Chip makers saw and sort 200 mm wafers that are taped into steel rings called dicing frames. Between the saw, the washer, the inspection bench and the die picker, operators carry these frames in batches. They need an open cassette, supplied with its 25 frames, that one gloved hand can carry and that stands on a tool's flat, earthed elevator table. There a gripper draws each frame out at the front and pushes it back to the same place. Frames must not slide out while the cassette is carried or tipped. On the tool, the front and top must be clear. Full cassettes are stacked in store.

We expect to sell 3,000 cassettes a year, each with its frames. They live in cleanroom air at 15 to 40 °C and are washed in deionised water with neutral detergent, so they must drain.

| Item | Target or limit |
|---|---|
| Frames (standard) | 296 mm outside, 276 mm across flats, 250 mm bore, 1.2 mm thick |
| Slots (tool) | 25 at 6.35 mm pitch; lowest frame rests 12.5 mm above the table |
| Total side play (slot standard) | 1 to 2.5 mm |
| Support under each side edge | at least 5 mm |
| Frame presented low by the gripper | still enters at 0.5 mm low |
| Room for sagging tape | at least 4 mm under every frame |
| Overall size, ready for the tool | at most 345 x 330 x 210 mm |
| Mass with 25 taped wafers | at most 8 kg |
| Lifting strength | three times the loaded weight |
| Frame slide when secured, standing level | at most 3 mm |
| Tipped front down, full | no frame leaves |
| Finger force to secure or release | 5 to 15 N |
| Stacking | one full cassette on another, located against sliding |
| Resistance, slot to table | 10⁴ to 10⁹ Ω |
| Washing | up to 60 °C |

## Design

**What the cassette has to carry**

1. **Loads.** A frame has about 16,500 mm² of face: x 1.2 mm x 7.8 g/cm³ = 155 g, or 3.9 kg for 25. Wafers add about 1.3 kg. With tape I take a payload of 55 N and a full weight of 70 N. The lifting case is 3 x 70 = 210 N. The other hard case is front down, with the whole payload on whatever closes the mouth.

**Slots that can be moulded**

2. **Two side walls, not a one-piece body.** A one-piece moulding would have to be pulled along the slots. Over 275 mm, even 0.5° of draft takes 2.4 mm from each side of a groove, 4.8 mm in all, and the groove is only 4.85 mm wide. Separate walls are pulled across the shelves, over a depth of 7.6 mm. Milled aluminium walls lose too: bare metal falls below 10⁴ Ω, and an anodised face insulates. I choose injection-moulded, static-dissipative polycarbonate.

3. **Slot sizes.** The groove floors stand 277.6 mm apart, which gives 1.6 mm of side play. Grooves 7.6 mm deep leave 6.0 mm of shelf under an edge when the frame lies hard over to the other side. Shelves are 1.5 mm thick at the root, half the 3 mm skin, so that they don't sink it. Their front ends are pointed to 0.3 mm along a 5 mm nose chamfer. Each mouth then takes a frame that comes 0.6 mm low.

4. **Wall stiffness.** Six hollow upright ribs stand 5.5 to 10 mm outside the skin, and a hollow post closes the rear. The thick top and bottom bands are cored from outside to keep the sections even.

5. **Rear stops.** The frames' rear corners are round, so one bevelled aluminium strip on each side both stops and centres them. The bevel, at 27°, is tangent to the 148 mm radius. The screws sit 2 mm off the strip's middle, so it can't go in with its bevel to the rear. It can still go in inside out, with the bevel against the wall; a gauge frame then stops about 4 mm too far forward and shows the mistake.

**Joining the walls without closing the bottom**

6. **Cross members.** The tray and two bottom ties are all 262.4 mm long and set the walls' spacing. A full base plate would hold wash water, so I use ties 25 x 6 mm. Their tops lie 5.3 mm under the lowest frame; the other frames have 5.15 mm beneath them. Moulded pegs stop the ties turning on their single end screws. A 2 mm aluminium sheet across the rear posts braces the body against racking.

7. **Screws through plastic.** Polycarbonate creeps under a tight screw. At the tray and ties, steel sleeves, 0.05 mm shorter than the wall is thick, let the screw nip the wall and then take the force themselves. The stop strips' screws have large washers to spread their force.

**A handle that disappears**

8. **Two folding handles.** A fixed handle with 43 mm of finger room and a 10 mm grip would bring the 188 mm body to about 240 mm, over the limit. One folding bail would let the cassette swing about its rod. Two handles on rods 40 mm apart meet in one hand and steady it. Folded, they lie in the tray, 0.3 mm under the stacking plane.

9. **Lifting path.** The tray is an extruded 6063-T6 channel, 112 x 13 mm, whose floor lifts two lugs on each wall. At 210 N its bending moment is 105 N x 111 mm = 11,700 N mm. With about 380 mm³ of section left at the rod holes, that is 31 MPa, against a yield of about 170 MPa. Each 4 mm rod sees 52.5 N x 7 mm / 6.28 mm³ = 59 MPa. The walls shut the tray's ends, so a plain floor could hold wash water 10 mm deep. Six 12 mm holes drain it. Under standing water, only the lower surface of the water in a hole holds it up, and bears at most 4 x 0.072 N/m / (9,800 N/m³ x 0.012 m) = 2.4 mm. That is less than the floor's 3 mm, so standing water breaks through. As a hole runs out, the upper surface can hold as much again, 4.9 mm in all, so a last plug may stay and must be blown out. The two at mid-length leave about 530 mm³ of section, so the rod holes remain the weakest place.

**Keeping 25 frames in with one movement**

10. **A wire bail on the right nose.** A rod dropped down the mouth would be a loose piece and need a cassette's height of headroom. A front door would need stowing clear of the gripper. The bail has one upright across all the slots. It swings 306° round the nose and parks between two outside ribs.

11. **Self-holding geometry.** Shut, the arms lie 7° past the line from the pivot to the frames' axis. The frames' push then acts 4.7 mm from the pivot and presses the lower arm against its stop. The upright stands 0.9 mm from the seated frames. They can slide 1.4 mm, or 2.4 mm when they also shift sideways.

12. **Wire size.** Front down, the round edges wedge against the upright with 55 N / cos 48.9° = 84 N. Spread over the frames on a 181.5 mm span, this gives 2,200 N mm. A 4 mm wire sees 350 MPa; half-hard 304 yields at 760 MPa. A 3 mm wire would see 830 MPa and yield.

13. **Holding the setting.** The upright is rolled to a slight crown and the arms are overbent, so the bail grips the wall. Near each end of its swing the lower arm springs 0.6 mm over a moulded ridge.

**How each piece is made**

- Walls, 3,000 of each hand: injection moulded with 0.5° draft; slides form the upright and rear holes.
- Handles, 6,000: moulded as ribbed channels, with side pins for the eyes.
- Tray: extruded, milled to length, drilled and tapped in a jig. Its rims are 6.5 mm, over twice the M3 thread.
- Ties: sawn 6061-T6 flat bar, milled to the tray's length and tapped.
- Stop strips: sawn from a bevelled 6063-T6 extrusion, tapped and hard anodised against the frames' edges.
- Rear cover: laser-cut 5052-H32 sheet.
- Rods: 303 stainless bar, turned and tapped at the ends.
- Bail: formed from wire, with one end pressed flat and pierced as an eye.
- Frames, 75,000: stainless 420, blanked, hardened, ground flat and nickel plated. The volume carries a compound die. Notch roots have 2 mm radii.
- Anodising is masked at screw seats and tray ends, so that charge can drain.
- Bought: stainless screws with nylon patches, washers, sleeves, M3 inserts and a shoulder screw. The heads of two M3 cap screws are the stacking pins; they enter 6.5 mm sockets in the cassette above.

**Order of assembly**

1. Set the inserts. Fit pins and stop strips to each wall.
2. Lay the handles in the tray, slide in the rods and fit their screws.
3. Put the bail's stub into the right wall, spring its eye onto the boss and fit the shoulder screw.
4. Join ties and tray to the left wall, then bring up the right wall.
5. Square the body with gauge frames in the top and bottom slots, and tighten to 0.8 N m.
6. Screw on the rear cover, then slide in the frames.

**Check against the brief**

The bail's catches and the other changes called for below are not yet in the model that follows, and it can't be released until they are.

| Target | Verdict |
|---|---|
| Standard frames | Met: 296, 276, 250 and 1.2 mm |
| Pitch and first slot | Designed at 6.35 and 12.5 mm; to be tested on mouldings, since 0.1% of shrinkage error moves the top slot 0.16 mm |
| Side play | Met: 1.6 mm |
| Edge support | Met: 6.0 mm at worst |
| Low entry | Met at nominal sizes only: 0.6 mm, but that shrinkage error can leave 0.44 mm at the top slot; the shelves' tips must be set lower |
| Tape room | Met: 5.15 mm at least |
| Size | Met: 310 x 299 x 191 mm, handles folded and bail parked |
| Front and top clear | Met: the parked bail stays behind the walls' front ends, and only the 3 mm pins stand above the body |
| One gloved hand | Missed for large hands: 82 mm between a handle's legs, against a bare hand about 95 mm broad; handles and tray must be made wider |
| Mass | Met by estimate: 7.0 kg |
| Lifting at 210 N | To be tested with the drain holes in place; tray and rods have ample margin |
| Slide, level | Met at nominal sizes: 2.4 mm with side play, 2.6 mm with the bail's play in its bore as well. Not shown with tolerances: the 0.4 mm left is only 0.25 mm of gap at the wire, so those of the bail and walls have to be added up |
| Front down | Missed: friction may leave the bail's arms only 1° past dead centre; to be tested once the bail has its catches |
| Finger force | To be tested; estimate without the catches 8 to 11 N, or 5.5 to 14 N with scatter in the bail's span |
| Stacking | Locating fit met: 3 mm pins in 9.5 mm deep sockets; loaded stack to be tested |
| Resistance | To be tested |
| Washing at 60 °C | To be tested |
| Draining | Missed: with the handles folded, their cored faces hold water. They must be washed raised: they lean together, and their pockets then face slightly down. The tray drains through its six holes, but a film can stay on the flat floor and a plug in a hole, and both must be blown dry; the holes' size needs a wash test. The blind hole round the bail's upper stub, 7.5 mm deep, holds water too and must get an outlet |

**Weak spots**

- Front down, wire and nose give, and frames may stand up to 6 mm forward. Friction may drag the arm about 6° of its 7° back toward dead centre. The 1° left is too little to keep 25 steel frames off someone's feet, so this I don't accept: the right wall must get catches that block both arms of the shut bail until fingers free them, since the wire twists too easily for one arm to hold the other. How the catches spring, what push they hold and how gloved fingers free both arms, 181.5 mm apart, have to be worked out. The finger force has to be worked out and tested anew.
- The bail needs 34 mm free round its pivot, so the tool's locating blocks must stay out of that corner. Whether they do is a question for the buyer, still unanswered; if not, the bail must change.
- Alkali, ketones and liquid thread lockers crack polycarbonate.

design.py (build123d, millimetres) builds the pieces and their assembly, and ends with product, the parts list, where each made piece names the folder of its shop programs. Its other words: bodies: what moves as one, the first standing still; joins: how the copies of a body hold; joints: a tree, each at 0 in the pose drawn; holds_by: the pair that keeps a setting, or hand, or load; flexible: thin and springy; stops: copies that meet at the end of a range; order: each copy with the way it comes from, and how far; show: about six seconds of the product at work; comes_out: pulls right out; carries: the load of its use; yearly: how many are made in a year; spec: the ratings, loads, sizes and flows of such a product.

FILE: design.py
"""Wafer frame cassette: 25 slots for 200 mm dicing frames, two folding handles and a wire lock."""
from math import asin, atan, copysign, cos, degrees, radians, sin, tan

from build123d import *


# Dicing frame, to the standard "film frame 200"; its edges are polished round, and drawn square
FRAME_D, FRAME_FLATS, FRAME_BORE, FRAME_T = 296, 276, 250, 1.2
STEP_NOTCH, VEE_NOTCH = (-60.4, -124), (63.5, -120)  # the notches' roots
NOTCH_FLANK, NOTCH_R = 30, 2
NOSE_HALF, NOSE_RELIEF = 46, 2.5  # the leading flat is eased toward each notch

# Slots, to the standard "frame slots 200": floors 1.6 over the flats
SLOTS, PITCH, SEAT_Z = 25, 6.35, 12.5  # the lowest frame lies at SEAT_Z
SHELF_T, GROOVE_DEPTH = 1.5, 7.6
SHELF_TIP, SHELF_LEAD = 0.3, 3  # the shelves are pointed square to the nose chamfer
FLOOR_X = FRAME_FLATS / 2 + 0.8
INNER_X = FLOOR_X - GROOVE_DEPTH
SLOTS_TOP = SEAT_Z + SLOTS * PITCH - SHELF_T

# Walls; their own x counts outward from the groove floors
HEIGHT, FRONT, BACK = 188, -138, 157
SKIN, RIM, DRAFT = 3, 2.2, 0.5
CORNER_R, NOSE_CHAMFER = 2, 5
RIBS_Y, RIBS_H = [-125, -103, -66, -30, 10, 86], [5.5, 7, 8, 9, 10, 10]  # the ribs fall away toward the nose
RIB_W, RIB_WALL = 14, 2  # each rib is a channel
POST_Y, POST_IN, POST_OUT, POST_TOP = 137, 11, 13, 187
BOSS, BOSS_R = 10, 1.5
KEY_D, KEY_H, KEY_LEAD, KEY_HOLE, KEY_DEPTH = 2.8, 2.5, 0.5, 3, 3  # moulded pegs locate the ties
LUG_Y, LUG_W, LUG_T = 20, 8, 2.5  # the tray's floor lifts each wall by two lugs
PIN_X, PIN_D, PIN_H = -1.8, 5.5, 3  # the stacking pin is the head of an M3 cap screw
SOCKET_D, SOCKET_DEPTH, SOCKET_LEAD = 6.5, 9.5, 0.8  # takes the stacking pin of the cassette below

# Fasteners; body and stop screws are tightened to 0.8 N m, rod screws to 0.2
M2_5, M3, M4, M3_CLEAR, M4_CLEAR, M3_DRILL, M4_DRILL = 2.5, 3, 4, 3.8, 4.5, 2.5, 3.3
BUTTON_R, BUTTON_H = 0.95, 0.55  # a button head, in thread diameters
BODY_THREAD, BODY_DRILL_DEPTH = 10.5, 12.5
SLEEVE_BORE, SLEEVE_D, SLEEVE_HOLE, SLEEVE_BOSS = 3.4, 5, 5.1, 8.5
SLEEVE_L = GROOVE_DEPTH + SKIN - 0.05  # the wall is nipped, and then the sleeve takes the screw's force
BODY_WASHER_T, STOP_WASHER_T = 0.5, 1
INSERT3_D, INSERT3_L, INSERT3_DEPTH, INSERT3_BOSS = 4, 5, 6, 8

# Top tray, an extruded channel; its own z counts from its underside
TRAY_W, TRAY_H, TRAY_T, TRAY_RIM, TRAY_EDGE_R = 112, 13, 3, 6.5, 0.6
TRAY_Z = HEIGHT - TRAY_H
TRAY_SCREW_Y, TRAY_SCREW_Z = (TRAY_W - TRAY_RIM) / 2, 6  # tapped in the ends of the rims
DRAIN_D, DRAIN_X, DRAIN_Y = 12, 90, 60  # three pairs of holes in the floor, clear of the handles' pads

# Handles and hinge rods: a rod bears in both rims and ends short of its screws' heads, which seat on the tray
ROD_X, ROD_Z, ROD_D = 20, 8, 4
ROD_HEAD = 5.6  # ISO 10642 M2.5, the smallest that covers the rod's hole
ROD_L, ROD_HOLE, ROD_CSK = 108, 4.1, 3
ROD_THREAD, ROD_DRILL, ROD_DRILL_DEPTH, ROD_CHAMFER = 6, 2.05, 7.5, 0.2
HANDLE_L, HANDLE_W, HANDLE_T, HANDLE_WALL, HANDLE_DRAFT = 55, 97, 9, 2.4, 1
LEG_W, GRIP_W, HANDLE_R, HANDLE_INNER_R, HANDLE_EDGE_R = 7.5, 10, 8, 2, 1.5
LEG_RIB_X, GRIP_RIB_Y, HANDLE_RIB, CHANNEL_R = 31, 15, 1.8, 0.8
EYE_D, EYE_L, EYE_BORE = 9.4, 9, 4.3
EYE_Y = (HANDLE_W - LEG_W) / 2
HINGE_Z, GRIP_X = TRAY_Z + ROD_Z, ROD_X + HANDLE_L - GRIP_W
REST_D = 4  # a pad under the grip lies on the tray's floor

# Bottom ties: the lowest frame's tape has as much room to sag as the others'
TIE_W, TIE_T, TIE_Z = 25, 6, 4.2
TIES_Y = [RIBS_Y[3], 124]  # the front one has its screws inside a rib
TIE_KEY_Y = 8

# Rear stop strips: the bevel is tangent to the frames' round edge
STOP_W, STOP_T, STOP_L, STOP_BEVEL, STOP_ANGLE, STOP_SCREWS = 18, 8, 160, 2, 27, 100
STOP_PLAY, STOP_SCREW_Y = 0.3, -2  # the screws are off the middle, so that a strip fits only with its bevel forward
STOP_Y = (FRAME_D / 2 - (FLOOR_X - STOP_T + STOP_BEVEL) * cos(radians(STOP_ANGLE))) / sin(radians(STOP_ANGLE)) + STOP_W / 2
STOP_Z = SEAT_Z + STOP_PLAY + STOP_L / 2
RECESS_W, RECESS_TOP = STOP_W + 2 * STOP_PLAY, 180

# Rear cover
COVER_W, COVER_H, COVER_Z = 276, 162, 85
COVER_T, COVER_R, COVER_SCREW_X, COVER_SCREWS = 2, 3, 132, 130

# Lock: a wire bail that swings round the right nose. Its arms' angles count outward from straight back.
# Open, the upright lies between two ribs; shut, it stands 0.9 from the frames, whose push holds it on its stop
WIRE, WIRE_R, LOCK_ARM, LOCK_TOP = 4, 6, 32, 185.5
PIVOT_X, PIVOT_Y = -1.2, -120
STEP_Y, STEP_TOP, NOSE_Y, NOSE_TOP = -85, 179, -125, 182.5  # the upper arm lies in a notch, and swings over the nose
STEP_BOTTOM, LOCK_BOTTOM = 7, 4  # the tip of the right nose stands off the table, so that the lower arm swings under it
LOCK_PARK, PAST_CENTRE = 12, 7  # at dead centre the arms point at the frames' axis
LOCK_SHUT = degrees(atan((FLOOR_X + PIVOT_X) / PIVOT_Y)) + PAST_CENTRE
LOCK_SWING = 360 + LOCK_SHUT - LOCK_PARK
PIVOT_HOLE, PIVOT_DEPTH, PIVOT_BOSS, WIRE_CHAMFER = 4.3, 7.5, 9, 0.4  # for the upper stub
FLAT_L, FLAT_HOLE = 8, 4.1  # the lower end is pressed flat to an eye
FLAT_W, FLAT_T, FLAT_BLEND = 1.96 * WIRE, 0.4 * WIRE, 1.2 * WIRE
SHOULDER_D, SHOULDER_L, SHOULDER_THREAD = 4, 2.5, 4.5  # the eye turns on a shoulder screw
PIVOT_Z = LOCK_BOTTOM + FLAT_T / 2
RIDGE_FROM, RIDGE_TO, RIDGE_CATCH = 9, 12.5, 0.6  # two radial detent ridges under the wall
RIDGE_AHEAD, RIDGE_SPREAD = 14, 15  # degrees before each stop, and to each side of the crest
PAD_Y, PAD_W, PAD_T, PAD_IN, PAD_OUT = -114, 10, 3.5, 6, 4.5  # stands out beside the foot to carry the ridges' ends
ARM_PRELOAD, UPRIGHT_PRELOAD = 0.4, 4.2  # degrees that each is bent further than it sits, so that the bail grips the wall
UPRIGHT_CROWN = 0.2  # degrees of arc that are left in the fitted upright

# Places on a wall, as (y, z)
TIE_SCREWS_AT = [(y, TIE_Z) for y in TIES_Y]
TRAY_SCREWS_AT = [(s * TRAY_SCREW_Y, TRAY_Z + TRAY_SCREW_Z) for s in (-1, 1)]
LUGS_AT = [(s * LUG_Y, TRAY_Z + TRAY_T + LUG_W / 2) for s in (-1, 1)]
STOP_SCREWS_AT = [(STOP_Y + STOP_SCREW_Y, STOP_Z + s * STOP_SCREWS / 2) for s in (-1, 1)]
COVER_SCREWS_Z = [COVER_Z + s * COVER_SCREWS / 2 for s in (-1, 1)]

UP = (Align.CENTER, Align.CENTER, Align.MIN)
DOWN = (Align.CENTER, Align.CENTER, Align.MAX)


def span(u0, u1, v0, v1, mode=Mode.ADD):
    """A rectangle in the open sketch, from edge to edge."""
    with Locations((u0, v0)):
        Rectangle(u1 - u0, v1 - v0, align=Align.MIN, mode=mode)


def drafted(plane, amount, angle=DRAFT, mode=Mode.ADD):
    """Extrudes the last sketch from its plane, with draft on all sides."""
    blocks = extrude(amount=amount, mode=Mode.PRIVATE).solids()
    add([block.draft(block.faces().filter_by(plane, reverse=True), plane, copysign(angle, amount)) for block in blocks], mode=mode)


def facing(point, way):
    """A place whose z axis points out of a face."""
    return Plane(point, z_dir=way).location


def wall_blind_holes(lock):
    """The holes across the wall's pull, as (place, diameter, depth, lead-in)."""
    insert = INSERT3_D, INSERT3_DEPTH, 0
    holes = [(facing((PIN_X, 0, HEIGHT), (0, 0, 1)), *insert),
             (facing((PIN_X, 0, 0), (0, 0, -1)), SOCKET_D, SOCKET_DEPTH, SOCKET_LEAD)]
    holes += [(facing((COVER_SCREW_X - FLOOR_X, BACK, z), (0, 1, 0)), *insert) for z in COVER_SCREWS_Z]
    if lock:
        holes += [(facing((PIVOT_X, PIVOT_Y, STEP_TOP), (0, 0, 1)), PIVOT_HOLE, PIVOT_DEPTH, WIRE_CHAMFER),
                  (facing((PIVOT_X, PIVOT_Y, PIVOT_Z), (0, 0, -1)), *insert)]
    return holes


def lock_seats():
    """What the lock's lower arm meets under the right wall."""
    root = Plane.XY.offset(STEP_BOTTOM + 0.5)
    ends = [(Pos(PIVOT_X, PIVOT_Y) * Rot(0, 0, -angle), way) for angle, way in ((LOCK_PARK, 1), (LOCK_SHUT, -1))]
    with BuildPart() as part:
        # a hollow wedge is the wall's foot, and its flanks are the two stops
        with BuildSketch(root):
            span(-GROOVE_DEPTH, SKIN, PIVOT_Y, STEP_Y + RIM / 2)
            for arm, way in ends:
                with Locations(arm * Pos(way * (LOCK_ARM - WIRE) / 2, 0)):
                    Rectangle(LOCK_ARM, 3 * LOCK_ARM, mode=Mode.SUBTRACT)
            with Locations((PIVOT_X, PIVOT_Y)):
                Circle(RIDGE_FROM, mode=Mode.SUBTRACT)
            offset(amount=-RIM, mode=Mode.SUBTRACT)
        drafted(root, -root.origin.Z)

        # the arm springs over a ridge before each stop
        for arm, way in ends:
            for r in RIDGE_FROM, RIDGE_TO:
                with BuildSketch(root.location * arm * Rot(0, 0, -way * RIDGE_AHEAD) * Plane.XZ.offset(-r).location):
                    Ellipse(r * tan(radians(RIDGE_SPREAD)), root.origin.Z - LOCK_BOTTOM - WIRE / 2 + RIDGE_CATCH)
            loft()

        # its eye presses on a boss
        with Locations((PIVOT_X, PIVOT_Y, PIVOT_Z)):
            Cylinder(INSERT3_BOSS / 2, SKIN, align=UP)
    return part.part


def wall(lock):
    """A side wall with its shelves toward -x, with or without the seats of the lock."""
    inner, outer = Plane.YZ.offset(-GROOVE_DEPTH), Plane.YZ.offset(SKIN)
    nose = Plane((-GROOVE_DEPTH, FRONT + NOSE_CHAMFER, 0), x_dir=(1, 1, 0), z_dir=(1, -1, 0))  # square to the chamfer
    with BuildSketch() as outline:
        span(FRONT, POST_Y, 0, HEIGHT)
        span(POST_Y, BACK, 0, POST_TOP)
        if lock:
            span(FRONT, STEP_Y, NOSE_TOP, HEIGHT, Mode.SUBTRACT)
            span(NOSE_Y, STEP_Y, STEP_TOP, HEIGHT, Mode.SUBTRACT)
            span(FRONT, STEP_Y, 0, STEP_BOTTOM, Mode.SUBTRACT)
        field = offset(amount=-SKIN, kind=Kind.INTERSECTION, mode=Mode.PRIVATE)
        fillet(outline.vertices().group_by(Axis.X)[0], CORNER_R)
    with BuildSketch() as webs:
        with Locations([(y, HEIGHT / 2) for y in RIBS_Y]), GridLocations(RIB_W - RIB_WALL, 0, 2, 1):
            Rectangle(RIB_WALL, HEIGHT)
        add(outline.sketch, mode=Mode.INTERSECT)

    with BuildPart() as part:
        # top and bottom bands and shelves, with a gap for the stop strip
        with BuildSketch(Plane.YZ):
            add(outline.sketch)
            span(FRONT, BACK, SEAT_Z, SLOTS_TOP, Mode.SUBTRACT)
            with Locations([(0, SEAT_Z + i * PITCH) for i in range(1, SLOTS)]):
                span(FRONT, BACK, -SHELF_T, 0)
            span(STOP_Y - RECESS_W / 2, STOP_Y + RECESS_W / 2, SEAT_Z, RECESS_TOP, Mode.SUBTRACT)
            span(POST_Y + SKIN / 2, BACK, 0, HEIGHT, Mode.SUBTRACT)
        drafted(Plane.YZ, -GROOVE_DEPTH)

        # nose chamfer, and a flared mouth for each slot
        with BuildSketch(nose):
            span(-NOSE_CHAMFER, 0, 0, HEIGHT)
            flare = [(0, (PITCH - SHELF_TIP) / 2), (SHELF_LEAD, (PITCH - SHELF_T) / 2)]
            with Locations((0, (SEAT_Z + SLOTS_TOP) / 2)), GridLocations(0, PITCH, 1, SLOTS):
                Polygon(*[(u, -z) for u, z in flare], *reversed(flare), align=None)
        extrude(amount=2 * GROOVE_DEPTH, both=True, mode=Mode.SUBTRACT)

        # skin
        with BuildSketch(Plane.YZ):
            add(outline.sketch)
        extrude(amount=SKIN)

        # outer rim, broken for the tie screws and for the lock's upright
        with BuildSketch(outer):
            add(outline.sketch)
            add(field, mode=Mode.SUBTRACT)
            with Locations(TIE_SCREWS_AT):
                Rectangle(BOSS, BOSS, mode=Mode.SUBTRACT)
            if lock:
                span(RIBS_Y[1] + RIB_W / 2, STEP_Y, 0, HEIGHT, Mode.SUBTRACT)
        drafted(outer, RIM)

        # channel ribs, shut at the top
        for y, height in zip(RIBS_Y, RIBS_H):
            with BuildSketch(outer):
                add(outline.sketch)
                add(field, mode=Mode.SUBTRACT)
                span(FRONT, BACK, 0, SLOTS_TOP, Mode.SUBTRACT)
                add(webs.sketch)
                span(y - RIB_W / 2, y + RIB_W / 2, 0, HEIGHT, Mode.INTERSECT)
            drafted(outer, height)

        # the bands are cored from outside, round the bosses and clear of the nose chamfer
        with BuildPart(mode=Mode.SUBTRACT):
            with BuildSketch(outer):
                add(field)
                add(webs.sketch, mode=Mode.SUBTRACT)
                span(POST_Y, BACK, 0, HEIGHT, Mode.SUBTRACT)
                span(FRONT, BACK, SEAT_Z - RIB_WALL, SLOTS_TOP + SKIN, Mode.SUBTRACT)
                span(STOP_Y - RECESS_W / 2 - SKIN, STOP_Y + RECESS_W / 2 + SKIN, SEAT_Z, RECESS_TOP + SKIN, Mode.SUBTRACT)
                for places, width in (TIE_SCREWS_AT, BOSS), (TRAY_SCREWS_AT, SLEEVE_BOSS):
                    with Locations(places):
                        Rectangle(width, SLEEVE_BOSS, mode=Mode.SUBTRACT)
                span(-BOSS / 2, BOSS / 2, 0, SEAT_Z, Mode.SUBTRACT)
                span(-INSERT3_BOSS / 2, INSERT3_BOSS / 2, HEIGHT - INSERT3_DEPTH - RIB_WALL, HEIGHT, Mode.SUBTRACT)
                if lock:
                    span(PIVOT_Y - PIVOT_BOSS / 2, PIVOT_Y + PIVOT_BOSS / 2, SLOTS_TOP, HEIGHT, Mode.SUBTRACT)
                    span(FRONT, STEP_Y + SKIN, 0, SEAT_Z, Mode.SUBTRACT)
            drafted(outer, -GROOVE_DEPTH)
            with BuildSketch(nose):
                span(-NOSE_CHAMFER, SKIN, 0, HEIGHT)
            extrude(amount=2 * GROOVE_DEPTH, both=True, mode=Mode.SUBTRACT)

        # rear post, hollow from outside, with two bosses for the cover
        for plane, depth in (Plane.YZ, -POST_IN), (outer, POST_OUT):
            with BuildSketch(plane):
                span(POST_Y, BACK, 0, POST_TOP)
            drafted(plane, depth)
        with BuildSketch(outer.offset(POST_OUT)) as hollow:
            span(POST_Y + SKIN, BACK - SKIN, SKIN, POST_TOP - SKIN)
            fillet(hollow.vertices(), CORNER_R)
        drafted(outer.offset(POST_OUT), -POST_OUT - POST_IN, mode=Mode.SUBTRACT)
        with BuildSketch(Plane.YZ.offset(-POST_IN)):
            with Locations([(BACK - BOSS / 2, z) for z in COVER_SCREWS_Z]):
                RectangleRounded(INSERT3_BOSS, INSERT3_BOSS, BOSS_R)
        drafted(Plane.YZ.offset(-POST_IN), INSERT3_BOSS)

        # pegs for the ties, and cored lugs for the tray
        with BuildSketch(inner):
            with Locations(TIE_SCREWS_AT), GridLocations(2 * TIE_KEY_Y, 0, 2, 1):
                Circle(KEY_D / 2)
        pegs = extrude(amount=-KEY_H, mode=Mode.PRIVATE).solids()
        add([peg.chamfer(KEY_LEAD, None, peg.edges().group_by(Axis.X)[0]) for peg in pegs])
        with BuildSketch(inner):
            with Locations(LUGS_AT):
                RectangleRounded(LUG_W, LUG_W, BOSS_R)
        drafted(inner, -LUG_T)
        with BuildSketch(outer), Locations(LUGS_AT):
            Circle(LUG_W / 2 - RIB_WALL)
        drafted(outer, -GROOVE_DEPTH - LUG_T, mode=Mode.SUBTRACT)

        # the lock's stops and detents
        if lock:
            for plane, depth in (inner, -PAD_IN), (outer, PAD_OUT):
                with BuildSketch(plane):
                    span(PAD_Y - PAD_W / 2, PAD_Y + PAD_W / 2, STEP_BOTTOM, STEP_BOTTOM + PAD_T)
                drafted(plane, depth)
            add(lock_seats())

        # holes
        for places, d in (TIE_SCREWS_AT + TRAY_SCREWS_AT, SLEEVE_HOLE), (STOP_SCREWS_AT, M4_CLEAR):
            with Locations(outer), Locations(places):
                Hole(d / 2)
        for place, d, depth, lead in wall_blind_holes(lock):
            with Locations(place):
                if lead:
                    CounterSinkHole(d / 2, d / 2 + lead, depth, 90)
                else:
                    Hole(d / 2, depth)
    return part.part


def make_right_wall():
    return wall(lock=True)


def make_left_wall():
    return mirror(wall(lock=False), Plane.YZ)


def tapped_ends(*places):
    """The body screws' holes in both ends of the open cross member, at each (y, z)."""
    with Locations([facing((s * INNER_X, y, z), (s, 0, 0)) for s in (-1, 1) for y, z in places]):
        Hole(M3 / 2, BODY_THREAD)
        Hole(M3_DRILL / 2, BODY_DRILL_DEPTH)


TRAY_HALF = [(TRAY_W / 2, 0), (TRAY_W / 2, TRAY_H), (TRAY_W / 2 - TRAY_RIM, TRAY_H), (TRAY_W / 2 - TRAY_RIM, TRAY_T)]
TRAY_SECTION = TRAY_HALF + [(-y, z) for y, z in reversed(TRAY_HALF)]


def make_tray():
    with BuildPart() as part:
        with BuildSketch(Plane.YZ) as section:
            Polygon(*TRAY_SECTION, align=None)
            fillet(section.vertices(), TRAY_EDGE_R)
        extrude(amount=INNER_X, both=True)
        tapped_ends((-TRAY_SCREW_Y, TRAY_SCREW_Z), (TRAY_SCREW_Y, TRAY_SCREW_Z))

        # rod holes
        with Locations([facing((s * ROD_X, e * TRAY_W / 2, ROD_Z), (0, e, 0)) for s in (-1, 1) for e in (-1, 1)]):
            CounterSinkHole(ROD_HOLE / 2, ROD_HEAD / 2, 2 * TRAY_RIM, 90)

        # drain holes
        with GridLocations(DRAIN_X, DRAIN_Y, 3, 2):
            Hole(DRAIN_D / 2)
    return part.part


def make_handle():
    """Folded, with its grip toward +x; the y axis is the hinge."""
    with BuildSketch() as bow:
        span(0, HANDLE_L, -HANDLE_W / 2, HANDLE_W / 2)
        fillet(bow.vertices().group_by(Axis.X)[-1], HANDLE_R)
        span(0, HANDLE_L - GRIP_W, LEG_W - HANDLE_W / 2, HANDLE_W / 2 - LEG_W, Mode.SUBTRACT)
        fillet(bow.vertices().group_by(Axis.X)[1], HANDLE_INNER_R)
    with BuildPart() as eyes:
        for side in -1, 1:
            with BuildSketch(), GridLocations(0, 2 * EYE_Y, 1, 2):
                Rectangle(2 * EYE_D, EYE_L)
            drafted(Plane.XY, side * EYE_D, HANDLE_DRAFT)
        Cylinder(EYE_D / 2, TRAY_W, rotation=(90, 0, 0), mode=Mode.INTERSECT)
    with BuildPart() as part:
        for side in -1, 1:
            add(bow.sketch)
            drafted(Plane.XY, side * HANDLE_T / 2, HANDLE_DRAFT)
        fillet(part.edges().group_by(Axis.Z)[0].filter_by_position(Axis.X, EYE_D, HANDLE_L), HANDLE_EDGE_R)

        # channel with cross ribs
        with BuildSketch(Plane.XY.offset(HANDLE_T / 2)) as channel:
            add(bow.sketch)
            offset(amount=-HANDLE_WALL)
            Rectangle(EYE_D + HANDLE_RIB, HANDLE_W, mode=Mode.SUBTRACT)
            with Locations((LEG_RIB_X, 0)):
                Rectangle(HANDLE_RIB, HANDLE_W, mode=Mode.SUBTRACT)
            with GridLocations(0, 2 * GRIP_RIB_Y, 1, 2):
                Rectangle(2 * HANDLE_L, HANDLE_RIB, mode=Mode.SUBTRACT)
            fillet(channel.vertices().filter_by(lambda v: v.X < LEG_RIB_X + HANDLE_RIB or abs(v.Y) < GRIP_RIB_Y + HANDLE_RIB), CHANNEL_R)
        drafted(Plane.XY.offset(HANDLE_T / 2), HANDLE_WALL - HANDLE_T, HANDLE_DRAFT, Mode.SUBTRACT)

        # eyes and rest pad
        add(eyes.part)
        with Locations(Plane.XZ):
            Hole(EYE_BORE / 2)
        with Locations((HANDLE_L - GRIP_W / 2, 0, -HANDLE_T / 2)):
            Cylinder(REST_D / 2, ROD_Z - TRAY_T - HANDLE_T / 2, align=DOWN)
    return part.part


def make_hinge_rod():
    with BuildPart() as part:
        Cylinder(ROD_D / 2, ROD_L)
        chamfer(part.edges().filter_by(GeomType.CIRCLE), ROD_CHAMFER)
        with Locations([facing((0, 0, s * ROD_L / 2), (0, 0, s)) for s in (-1, 1)]):
            CounterSinkHole(M2_5 / 2, ROD_CSK / 2, ROD_THREAD, 90)
            Hole(ROD_DRILL / 2, ROD_DRILL_DEPTH)
    return part.part


def make_tie():
    with BuildPart() as part:
        Box(2 * INNER_X, TIE_W, TIE_T)
        tapped_ends((0, 0))
        with Locations(Plane.YZ.offset(-INNER_X), Plane.YZ.offset(INNER_X)), GridLocations(2 * TIE_KEY_Y, 0, 2, 1):
            Hole(KEY_HOLE / 2, KEY_DEPTH)
    return part.part


STOP_SECTION = [(0, -STOP_W / 2), (0, STOP_W / 2), (-STOP_T, STOP_W / 2),
                (-STOP_T, STOP_BEVEL / tan(radians(STOP_ANGLE)) - STOP_W / 2), (STOP_BEVEL - STOP_T, -STOP_W / 2)]


def make_stop_strip():
    with BuildPart() as part:
        with BuildSketch():
            Polygon(*STOP_SECTION, align=None)
        extrude(amount=STOP_L / 2, both=True)
        with Locations(Plane.YZ), Locations((STOP_SCREW_Y, 0)), GridLocations(0, STOP_SCREWS, 1, 2):
            Hole(M4 / 2)
    return part.part


def make_cover():
    with BuildPart() as part:
        with BuildSketch():
            RectangleRounded(COVER_W, COVER_H, COVER_R)
            with GridLocations(2 * COVER_SCREW_X, COVER_SCREWS, 2, 2):
                Circle(M3_CLEAR / 2, mode=Mode.SUBTRACT)
        extrude(amount=COVER_T)
    return part.part


# The bail's corners as (y, z), from the flat end to the upper stub, which stands on the floor of its hole.
# The upright is crowned away from the pivots, and the preload pulls it straight within 0.1; it is drawn straight
LOCK_PATH = [(-FLAT_L / 2, LOCK_BOTTOM), (LOCK_ARM, LOCK_BOTTOM), (LOCK_ARM, LOCK_TOP), (0, LOCK_TOP), (0, STEP_TOP - PIVOT_DEPTH)]


def make_lock():
    flat = Plane((0, FLAT_L / 2, LOCK_BOTTOM), x_dir=(1, 0, 0), z_dir=(0, 1, 0))
    with BuildPart() as part:
        with BuildLine(Plane.YZ):
            FilletPolyline((FLAT_L / 2 + FLAT_BLEND, LOCK_BOTTOM), *LOCK_PATH[1:], radius=WIRE_R)
        with BuildSketch(flat.offset(FLAT_BLEND)):
            Circle(WIRE / 2)
        sweep()
        chamfer(part.faces().filter_by(Plane.XY).edges(), WIRE_CHAMFER)

        # pressed eye
        with BuildSketch(flat.offset(FLAT_BLEND)):
            Circle(WIRE / 2)
        with BuildSketch(flat) as eye:
            Rectangle(FLAT_W, FLAT_T)
        loft()
        extrude(eye.sketch, -FLAT_L)
        Hole(FLAT_HOLE / 2, STEP_BOTTOM)
    return part.part


def make_frame():
    edge = -FRAME_FLATS / 2

    def flank(root, side, y):
        """Where a notch's flank reaches y."""
        return root[0] + side * (root[1] - y) * tan(radians(NOTCH_FLANK)), y

    with BuildPart() as part:
        with BuildSketch() as ring:
            Circle(FRAME_D / 2)
            Rectangle(FRAME_FLATS, FRAME_FLATS, mode=Mode.INTERSECT)
            Polygon(STEP_NOTCH, (edge, STEP_NOTCH[1]), (edge, edge), (-NOSE_HALF, edge), flank(STEP_NOTCH, 1, edge + NOSE_RELIEF),
                    align=None, mode=Mode.SUBTRACT)
            Polygon(VEE_NOTCH, flank(VEE_NOTCH, -1, edge + NOSE_RELIEF), (NOSE_HALF, edge), flank(VEE_NOTCH, 1, edge),
                    align=None, mode=Mode.SUBTRACT)
            fillet([ring.vertices().sort_by_distance((*root, 0))[0] for root in (STEP_NOTCH, VEE_NOTCH)], NOTCH_R)
            Circle(FRAME_BORE / 2, mode=Mode.SUBTRACT)
        extrude(amount=FRAME_T)
    return part.part


def make_screw(d, length, head, key):
    """A socket screw; head is the head's profile as (r, z), from the shank to the top."""
    top = head[-1][1]
    with BuildPart() as part:
        with BuildSketch(Plane.XZ):
            Polygon((0, -length), (d / 2, -length), *head, (0, top), align=None)
        revolve(axis=Axis.Z)
        with BuildSketch(Plane.XY.offset(top)):
            RegularPolygon(key / 2, 6, major_radius=False)
        extrude(amount=-key / 2, mode=Mode.SUBTRACT)
    return part.part


def make_button_screw(d, length, key):
    """ISO 7380."""
    r, h = BUTTON_R * d, BUTTON_H * d
    with BuildPart() as part:
        with BuildSketch(Plane.XZ):
            with BuildLine():
                side = Polyline((0.4 * d, h), (0, h), (0, -length), (d / 2, -length), (d / 2, 0), (r, 0), (r, 0.15 * h))
                RadiusArc(side @ 0, side @ 1, d)
            make_face()
        revolve(axis=Axis.Z)
        with BuildSketch(Plane.XY.offset(h)):
            RegularPolygon(key / 2, 6, major_radius=False)
        extrude(amount=-key / 2, mode=Mode.SUBTRACT)
    return part.part


def make_shoulder_screw():
    """DIN 923 M3; the origin is on the shoulder's face."""
    head_d, head_h, slot = 7, 1.8, 0.8
    with BuildPart() as part:
        Cylinder(M3 / 2, SHOULDER_THREAD, align=DOWN)
        Cylinder(SHOULDER_D / 2, SHOULDER_L, align=UP)
        with Locations((0, 0, SHOULDER_L)):
            Cylinder(head_d / 2, head_h, align=UP)
        with Locations(part.faces().sort_by(Axis.Z)[-1]):
            Box(head_d, slot, head_h / 2, align=DOWN, mode=Mode.SUBTRACT)
    return part.part


def make_ring(bore, d, length, align):
    """A washer, sleeve or insert."""
    with BuildPart() as part:
        Cylinder(d / 2, length, align=align)
        Hole(bore / 2)
    return part.part


if __name__ == "__main__":
    handle, rod, tie, stop, frame = make_handle(), make_hinge_rod(), make_tie(), make_stop_strip(), make_frame()
    body_screw, stop_screw, cover_screw = make_button_screw(M3, 20, 2), make_button_screw(M4, 10, 2.5), make_button_screw(M3, 6, 2)
    rod_screw = make_screw(M2_5, 6, [(M2_5 / 2, (M2_5 - ROD_HEAD) / 2), (ROD_HEAD / 2, 0)], 1.5)
    pin = make_screw(M3, 5, [(M3 / 2, 0), (PIN_D / 2, 0), (PIN_D / 2, 0.9 * PIN_H), (0.45 * PIN_D, PIN_H)], 2.5)
    insert3, sleeve = make_ring(M3, INSERT3_D, INSERT3_L, DOWN), make_ring(SLEEVE_BORE, SLEEVE_D, SLEEVE_L, DOWN)
    body_washer, stop_washer = make_ring(3.2, 7, BODY_WASHER_T, UP), make_ring(4.3, 12, STOP_WASHER_T, UP)
    sides = (-1, 1)
    body_seats = [facing((s * (FLOOR_X + SKIN), y, z), (s, 0, 0)) for s in sides for y, z in TIE_SCREWS_AT + TRAY_SCREWS_AT]
    stop_seats = [facing((s * (FLOOR_X + SKIN), y, z), (s, 0, 0)) for s in sides for y, z in STOP_SCREWS_AT]
    pivot = facing((FLOOR_X + PIVOT_X, PIVOT_Y, PIVOT_Z), (0, 0, -1))
    assembly = Compound(children=[
        Pos(-FLOOR_X, 0, 0) * make_left_wall(),  # Left wall-1
        Pos(FLOOR_X, 0, 0) * make_right_wall(),  # Right wall-1
        Pos(0, 0, TRAY_Z) * make_tray(),  # Top tray-1
        *[Pos(0, y, TIE_Z) * tie for y in TIES_Y],  # Bottom tie
        Location((-FLOOR_X, STOP_Y, STOP_Z), (0, 180, 0)) * stop,  # Stop strip-1
        Pos(FLOOR_X, STOP_Y, STOP_Z) * stop,  # Stop strip-2
        Location((0, BACK, COVER_Z), (-90, 0, 0)) * make_cover(),  # Rear cover-1
        Location((-ROD_X, 0, HINGE_Z), (0, 0, 180)) * handle,  # Handle-1
        Pos(ROD_X, 0, HINGE_Z) * handle,  # Handle-2
        *[facing((s * ROD_X, 0, HINGE_Z), (0, 1, 0)) * rod for s in sides],  # Hinge rod
        Location((FLOOR_X + PIVOT_X, PIVOT_Y, 0), (0, 0, -LOCK_PARK)) * make_lock(),  # Lock wire-1
        *[Pos(0, 0, SEAT_Z + i * PITCH) * frame for i in range(SLOTS)],  # Dicing frame
        *[facing((s * ROD_X, e * TRAY_W / 2, HINGE_Z), (0, e, 0)) * rod_screw for e in sides for s in sides],  # Rod screw
        *[seat * sleeve for seat in body_seats],  # Sleeve
        *[seat * body_washer for seat in body_seats],  # Body washer
        *[seat * Pos(0, 0, BODY_WASHER_T) * body_screw for seat in body_seats],  # Body screw
        *[seat * stop_washer for seat in stop_seats],  # Stop washer
        *[seat * Pos(0, 0, STOP_WASHER_T) * stop_screw for seat in stop_seats],  # Stop screw
        *[facing((s * COVER_SCREW_X, BACK + COVER_T, z), (0, 1, 0)) * cover_screw for s in sides for z in COVER_SCREWS_Z],  # Cover screw
        *[Pos(s * (FLOOR_X + PIN_X), 0, HEIGHT) * pin for s in sides],  # Stacking pin
        *[Pos(s * (FLOOR_X + PIN_X), 0, HEIGHT) * insert3 for s in sides],  # Pin insert
        *[facing((s * COVER_SCREW_X, BACK, z), (0, 1, 0)) * insert3 for s in sides for z in COVER_SCREWS_Z],  # Post insert
        pivot * insert3,  # Pivot insert-1
        pivot * make_shoulder_screw(),  # Pivot screw-1
    ])


def copies(name, *numbers):
    return [f"{name}-{n}" for n in numbers]


def put(names, way, travel):
    return {"put": names, "from": way, "travel": travel}


def wall_steps(name, n, side):
    """Fits out one wall on the bench."""
    pair = 2 * n - 1, 2 * n
    return [{"put": [name]},
            put(copies("Pin insert", n), [0, 0, 1], 10),
            put(copies("Post insert", *pair), [0, 1, 0], 10),
            put(copies("Stacking pin", n), [0, 0, 1], 10),
            put(copies("Stop strip", n), [-side, 0, 0], 20),
            put(copies("Stop washer", *pair), [side, 0, 0], 25),
            put(copies("Stop screw", *pair), [side, 0, 0], 25)]


def screw_steps(side, *numbers):
    """Screws one wall to the ties and the tray."""
    return [put(copies(name, *numbers), [side, 0, 0], 35) for name in ("Sleeve", "Body washer", "Body screw")]


def along_arm(angle):
    """The way from the lock's upright to its pivots."""
    return [-sin(radians(angle)), -cos(radians(angle)), 0]


FRAMES = range(1, SLOTS + 1)
HANDLE_SWING = 180 - degrees(asin((HANDLE_T + EYE_D) / 2 / (2 * ROD_X)))  # alone, it folds over onto the other's eyes
CARRY = 106  # both raised, the grips meet in one hand
FULL_N, PAYLOAD_N = 70, 55  # weight with 25 taped wafers, and that of the frames and wafers alone
LOCK_N = PAYLOAD_N / cos(radians(LOCK_SHUT - PAST_CENTRE))  # mouth down, the frames' round edge wedges against the lock
MOULDED = {"material": "PC ESD", "finish": "black plastic"}
STAINLESS = {"material": "stainless steel 304", "finish": "stainless steel"}

product = {
    "name": "Wafer frame cassette with 25 dicing frames",
    "yearly": 3000,
    "pieces": {
        "Left wall": {"folder": "left_wall", **MOULDED},
        "Right wall": {"folder": "right_wall", **MOULDED},
        "Top tray": {"folder": "tray", "material": "aluminium 6063-T6", "finish": "black anodised"},
        "Handle": {"folder": "handle", **MOULDED},
        "Hinge rod": {"folder": "hinge_rod", "material": "stainless steel 303", "finish": "stainless steel"},
        "Bottom tie": {"folder": "tie", "material": "aluminium 6061-T6", "finish": "black anodised"},
        "Stop strip": {"folder": "stop_strip", "material": "aluminium 6063-T6", "finish": "black anodised"},
        "Rear cover": {"folder": "cover", "material": "aluminium 5052-H32", "finish": "aluminium"},
        # half-hard drawn wire, yield 760 MPa; the grade is named without its temper
        "Lock wire": {"folder": "lock", **STAINLESS, "flexible": True},
        # 420J2 with electroless nickel
        "Dicing frame": {"folder": "frame", "material": "stainless steel 420", "finish": "nickel"},
        # all screws are A2 stainless with a nylon locking patch, named by their standard alone
        "Body screw": {"bought": "ISO7380 M3x20", "finish": "stainless steel"},
        "Stop screw": {"bought": "ISO7380 M4x10", "finish": "stainless steel"},
        "Cover screw": {"bought": "ISO7380 M3x6", "finish": "stainless steel"},
        "Rod screw": {"bought": "ISO10642 M2.5x6", "finish": "stainless steel"},
        "Stacking pin": {"bought": "ISO4762 M3x5", "finish": "stainless steel"},
        "Pivot screw": {"bought": "DIN923 shoulder screw M3, shoulder 4 x 2.5", **STAINLESS,
                        "threads": [{"male": True, "d": M3, "pitch": 0.5, "from": [0, 0, 0], "to": [0, 0, -SHOULDER_THREAD]}]},
        "Sleeve": {"bought": "compression limiter for M3, 5 outside", **STAINLESS},
        "Body washer": {"bought": "ISO7089 M3", "finish": "stainless steel"},
        "Stop washer": {"bought": "ISO7093 large washer M4", **STAINLESS},
        "Pin insert": {"bought": "INSERT M3x5"},
        "Post insert": {"bought": "INSERT M3x5"},
        "Pivot insert": {"bought": "INSERT M3x5"},
    },
    "bodies": {"cassette": ["Left wall-1"], "left handle": ["Handle-1"], "right handle": ["Handle-2"], "lock": ["Lock wire-1"],
               **{f"frame {n}": copies("Dicing frame", n) for n in FRAMES}},
    "joins": [*[[c, "Left wall-1", "press"] for c in ["Pin insert-1", *copies("Post insert", 1, 2)]],
              *[[c, "Right wall-1", "press"] for c in ["Pin insert-2", "Pivot insert-1", *copies("Post insert", 3, 4)]]],
    "joints": [
        *[{"name": name, "type": "hinge", "on": "cassette", "moves": name, "at": [s * ROD_X, 0, HINGE_Z], "axis": [0, -s, 0],
           "range": [0, HANDLE_SWING], "holds_by": "hand"} for name, s in (("left handle", -1), ("right handle", 1))],
        {"name": "lock", "type": "hinge", "on": "cassette", "moves": "lock", "at": [FLOOR_X + PIVOT_X, PIVOT_Y, STEP_TOP], "axis": [0, 0, -1],
         "range": [0, LOCK_SWING], "holds_by": ["Lock wire-1", "Right wall-1"]},
        *[{"name": f"frame {n}", "type": "slide", "on": "cassette", "moves": f"frame {n}", "at": [0, 0, SEAT_Z + (n - 1) * PITCH],
           "axis": [0, -1, 0], "range": [0, FRAME_FLATS], "comes_out": True} for n in FRAMES],
    ],
    "stops": [
        {"joint": "left handle", "at": 0, "between": ["Handle-1", "Top tray-1"]},
        {"joint": "right handle", "at": 0, "between": ["Handle-2", "Top tray-1"]},
        *[{"joint": name, "at": HANDLE_SWING, "between": ["Handle-1", "Handle-2"]} for name in ("left handle", "right handle")],
        *[{"joint": "lock", "at": at, "between": ["Lock wire-1", "Right wall-1"]} for at in (0, LOCK_SWING)],
        *[{"joint": f"frame {n}", "at": 0, "between": [f"Dicing frame-{n}", "Stop strip-2"]} for n in FRAMES],
    ],
    "order": [
        *wall_steps("Left wall-1", 1, -1),
        put(copies("Bottom tie", 1, 2), [1, 0, 0], 20),
        {"group": "top", "steps": [
            {"put": ["Top tray-1"]},
            put(copies("Handle", 1, 2), [0, 0, 1], 20),
            put(copies("Hinge rod", 1, 2), [0, 1, 0], 120),
            put(copies("Rod screw", 1, 2), [0, -1, 0], 10),
            put(copies("Rod screw", 3, 4), [0, 1, 0], 10)]},
        put(["@top"], [1, 0, 0], 20),
        *screw_steps(-1, 1, 2, 3, 4),
        {"group": "right side", "steps": [
            *wall_steps("Right wall-1", 2, 1),
            put(["Pivot insert-1"], [0, 0, -1], 15),
            put(["Lock wire-1"], [1, 0, 0], 30),  # tilted, its stub goes in first; then the eye is sprung 3 down onto its boss
            put(["Pivot screw-1"], [0, 0, -1], 15)]},
        put(["@right side"], [1, 0, 0], 20),
        *screw_steps(1, 5, 6, 7, 8),
        put(["Rear cover-1"], [0, 1, 0], 20),
        put(copies("Cover screw", 1, 2, 3, 4), [0, 1, 0], 15),
        put(copies("Dicing frame", *FRAMES), [0, -1, 0], 290),
    ],
    "show": [
        {"move": {"frame 25": 120}, "seconds": 1.2},
        {"move": {"frame 25": 0}, "seconds": 1},
        {"move": {"lock": LOCK_SWING}, "seconds": 1.3},
        {"move": {"left handle": CARRY, "right handle": CARRY}, "seconds": 1.3},
        {"move": {"left handle": 0, "right handle": 0, "lock": 0}, "seconds": 1.4},
    ],
    "carries": [{"on": ["Left wall-1", "Right wall-1"], "newtons": FULL_N}],  # a full cassette stacked on top
    "spec": {
        "wafer": 200, "range_c": [15, 60],
        "size": [2 * (FLOOR_X + SKIN + POST_OUT), BACK + COVER_T + BUTTON_H * M3 - FRONT, HEIGHT + PIN_H], "grams": 5700,
        "mates": [["Dicing frame-25", "film frame 200"], ["Left wall-1", "frame slots 200", [0, 0, SEAT_Z], [0, 0, 1]]],
        "loads": [
            {"on": "Handle-1", "newtons": 3 * FULL_N / 2, "way": [-1, 0, 0], "at": [-GRIP_X, 0, HINGE_Z]},
            {"on": "Handle-2", "newtons": 3 * FULL_N / 2, "way": [1, 0, 0], "at": [GRIP_X, 0, HINGE_Z]},
            {"on": "Top tray-1", "newtons": 3 * FULL_N, "way": [0, 0, 1]},
            {"on": "Lock wire-1", "newtons": LOCK_N, "way": along_arm(LOCK_PARK)},
            # the shut lock's pivots spread the right nose
            *[{"on": "Right wall-1", "newtons": LOCK_N / 2, "way": along_arm(LOCK_SHUT - PAST_CENTRE), "at": [FLOOR_X + PIVOT_X, PIVOT_Y, z]}
              for z in (PIVOT_Z, STEP_TOP)]],
    },
}
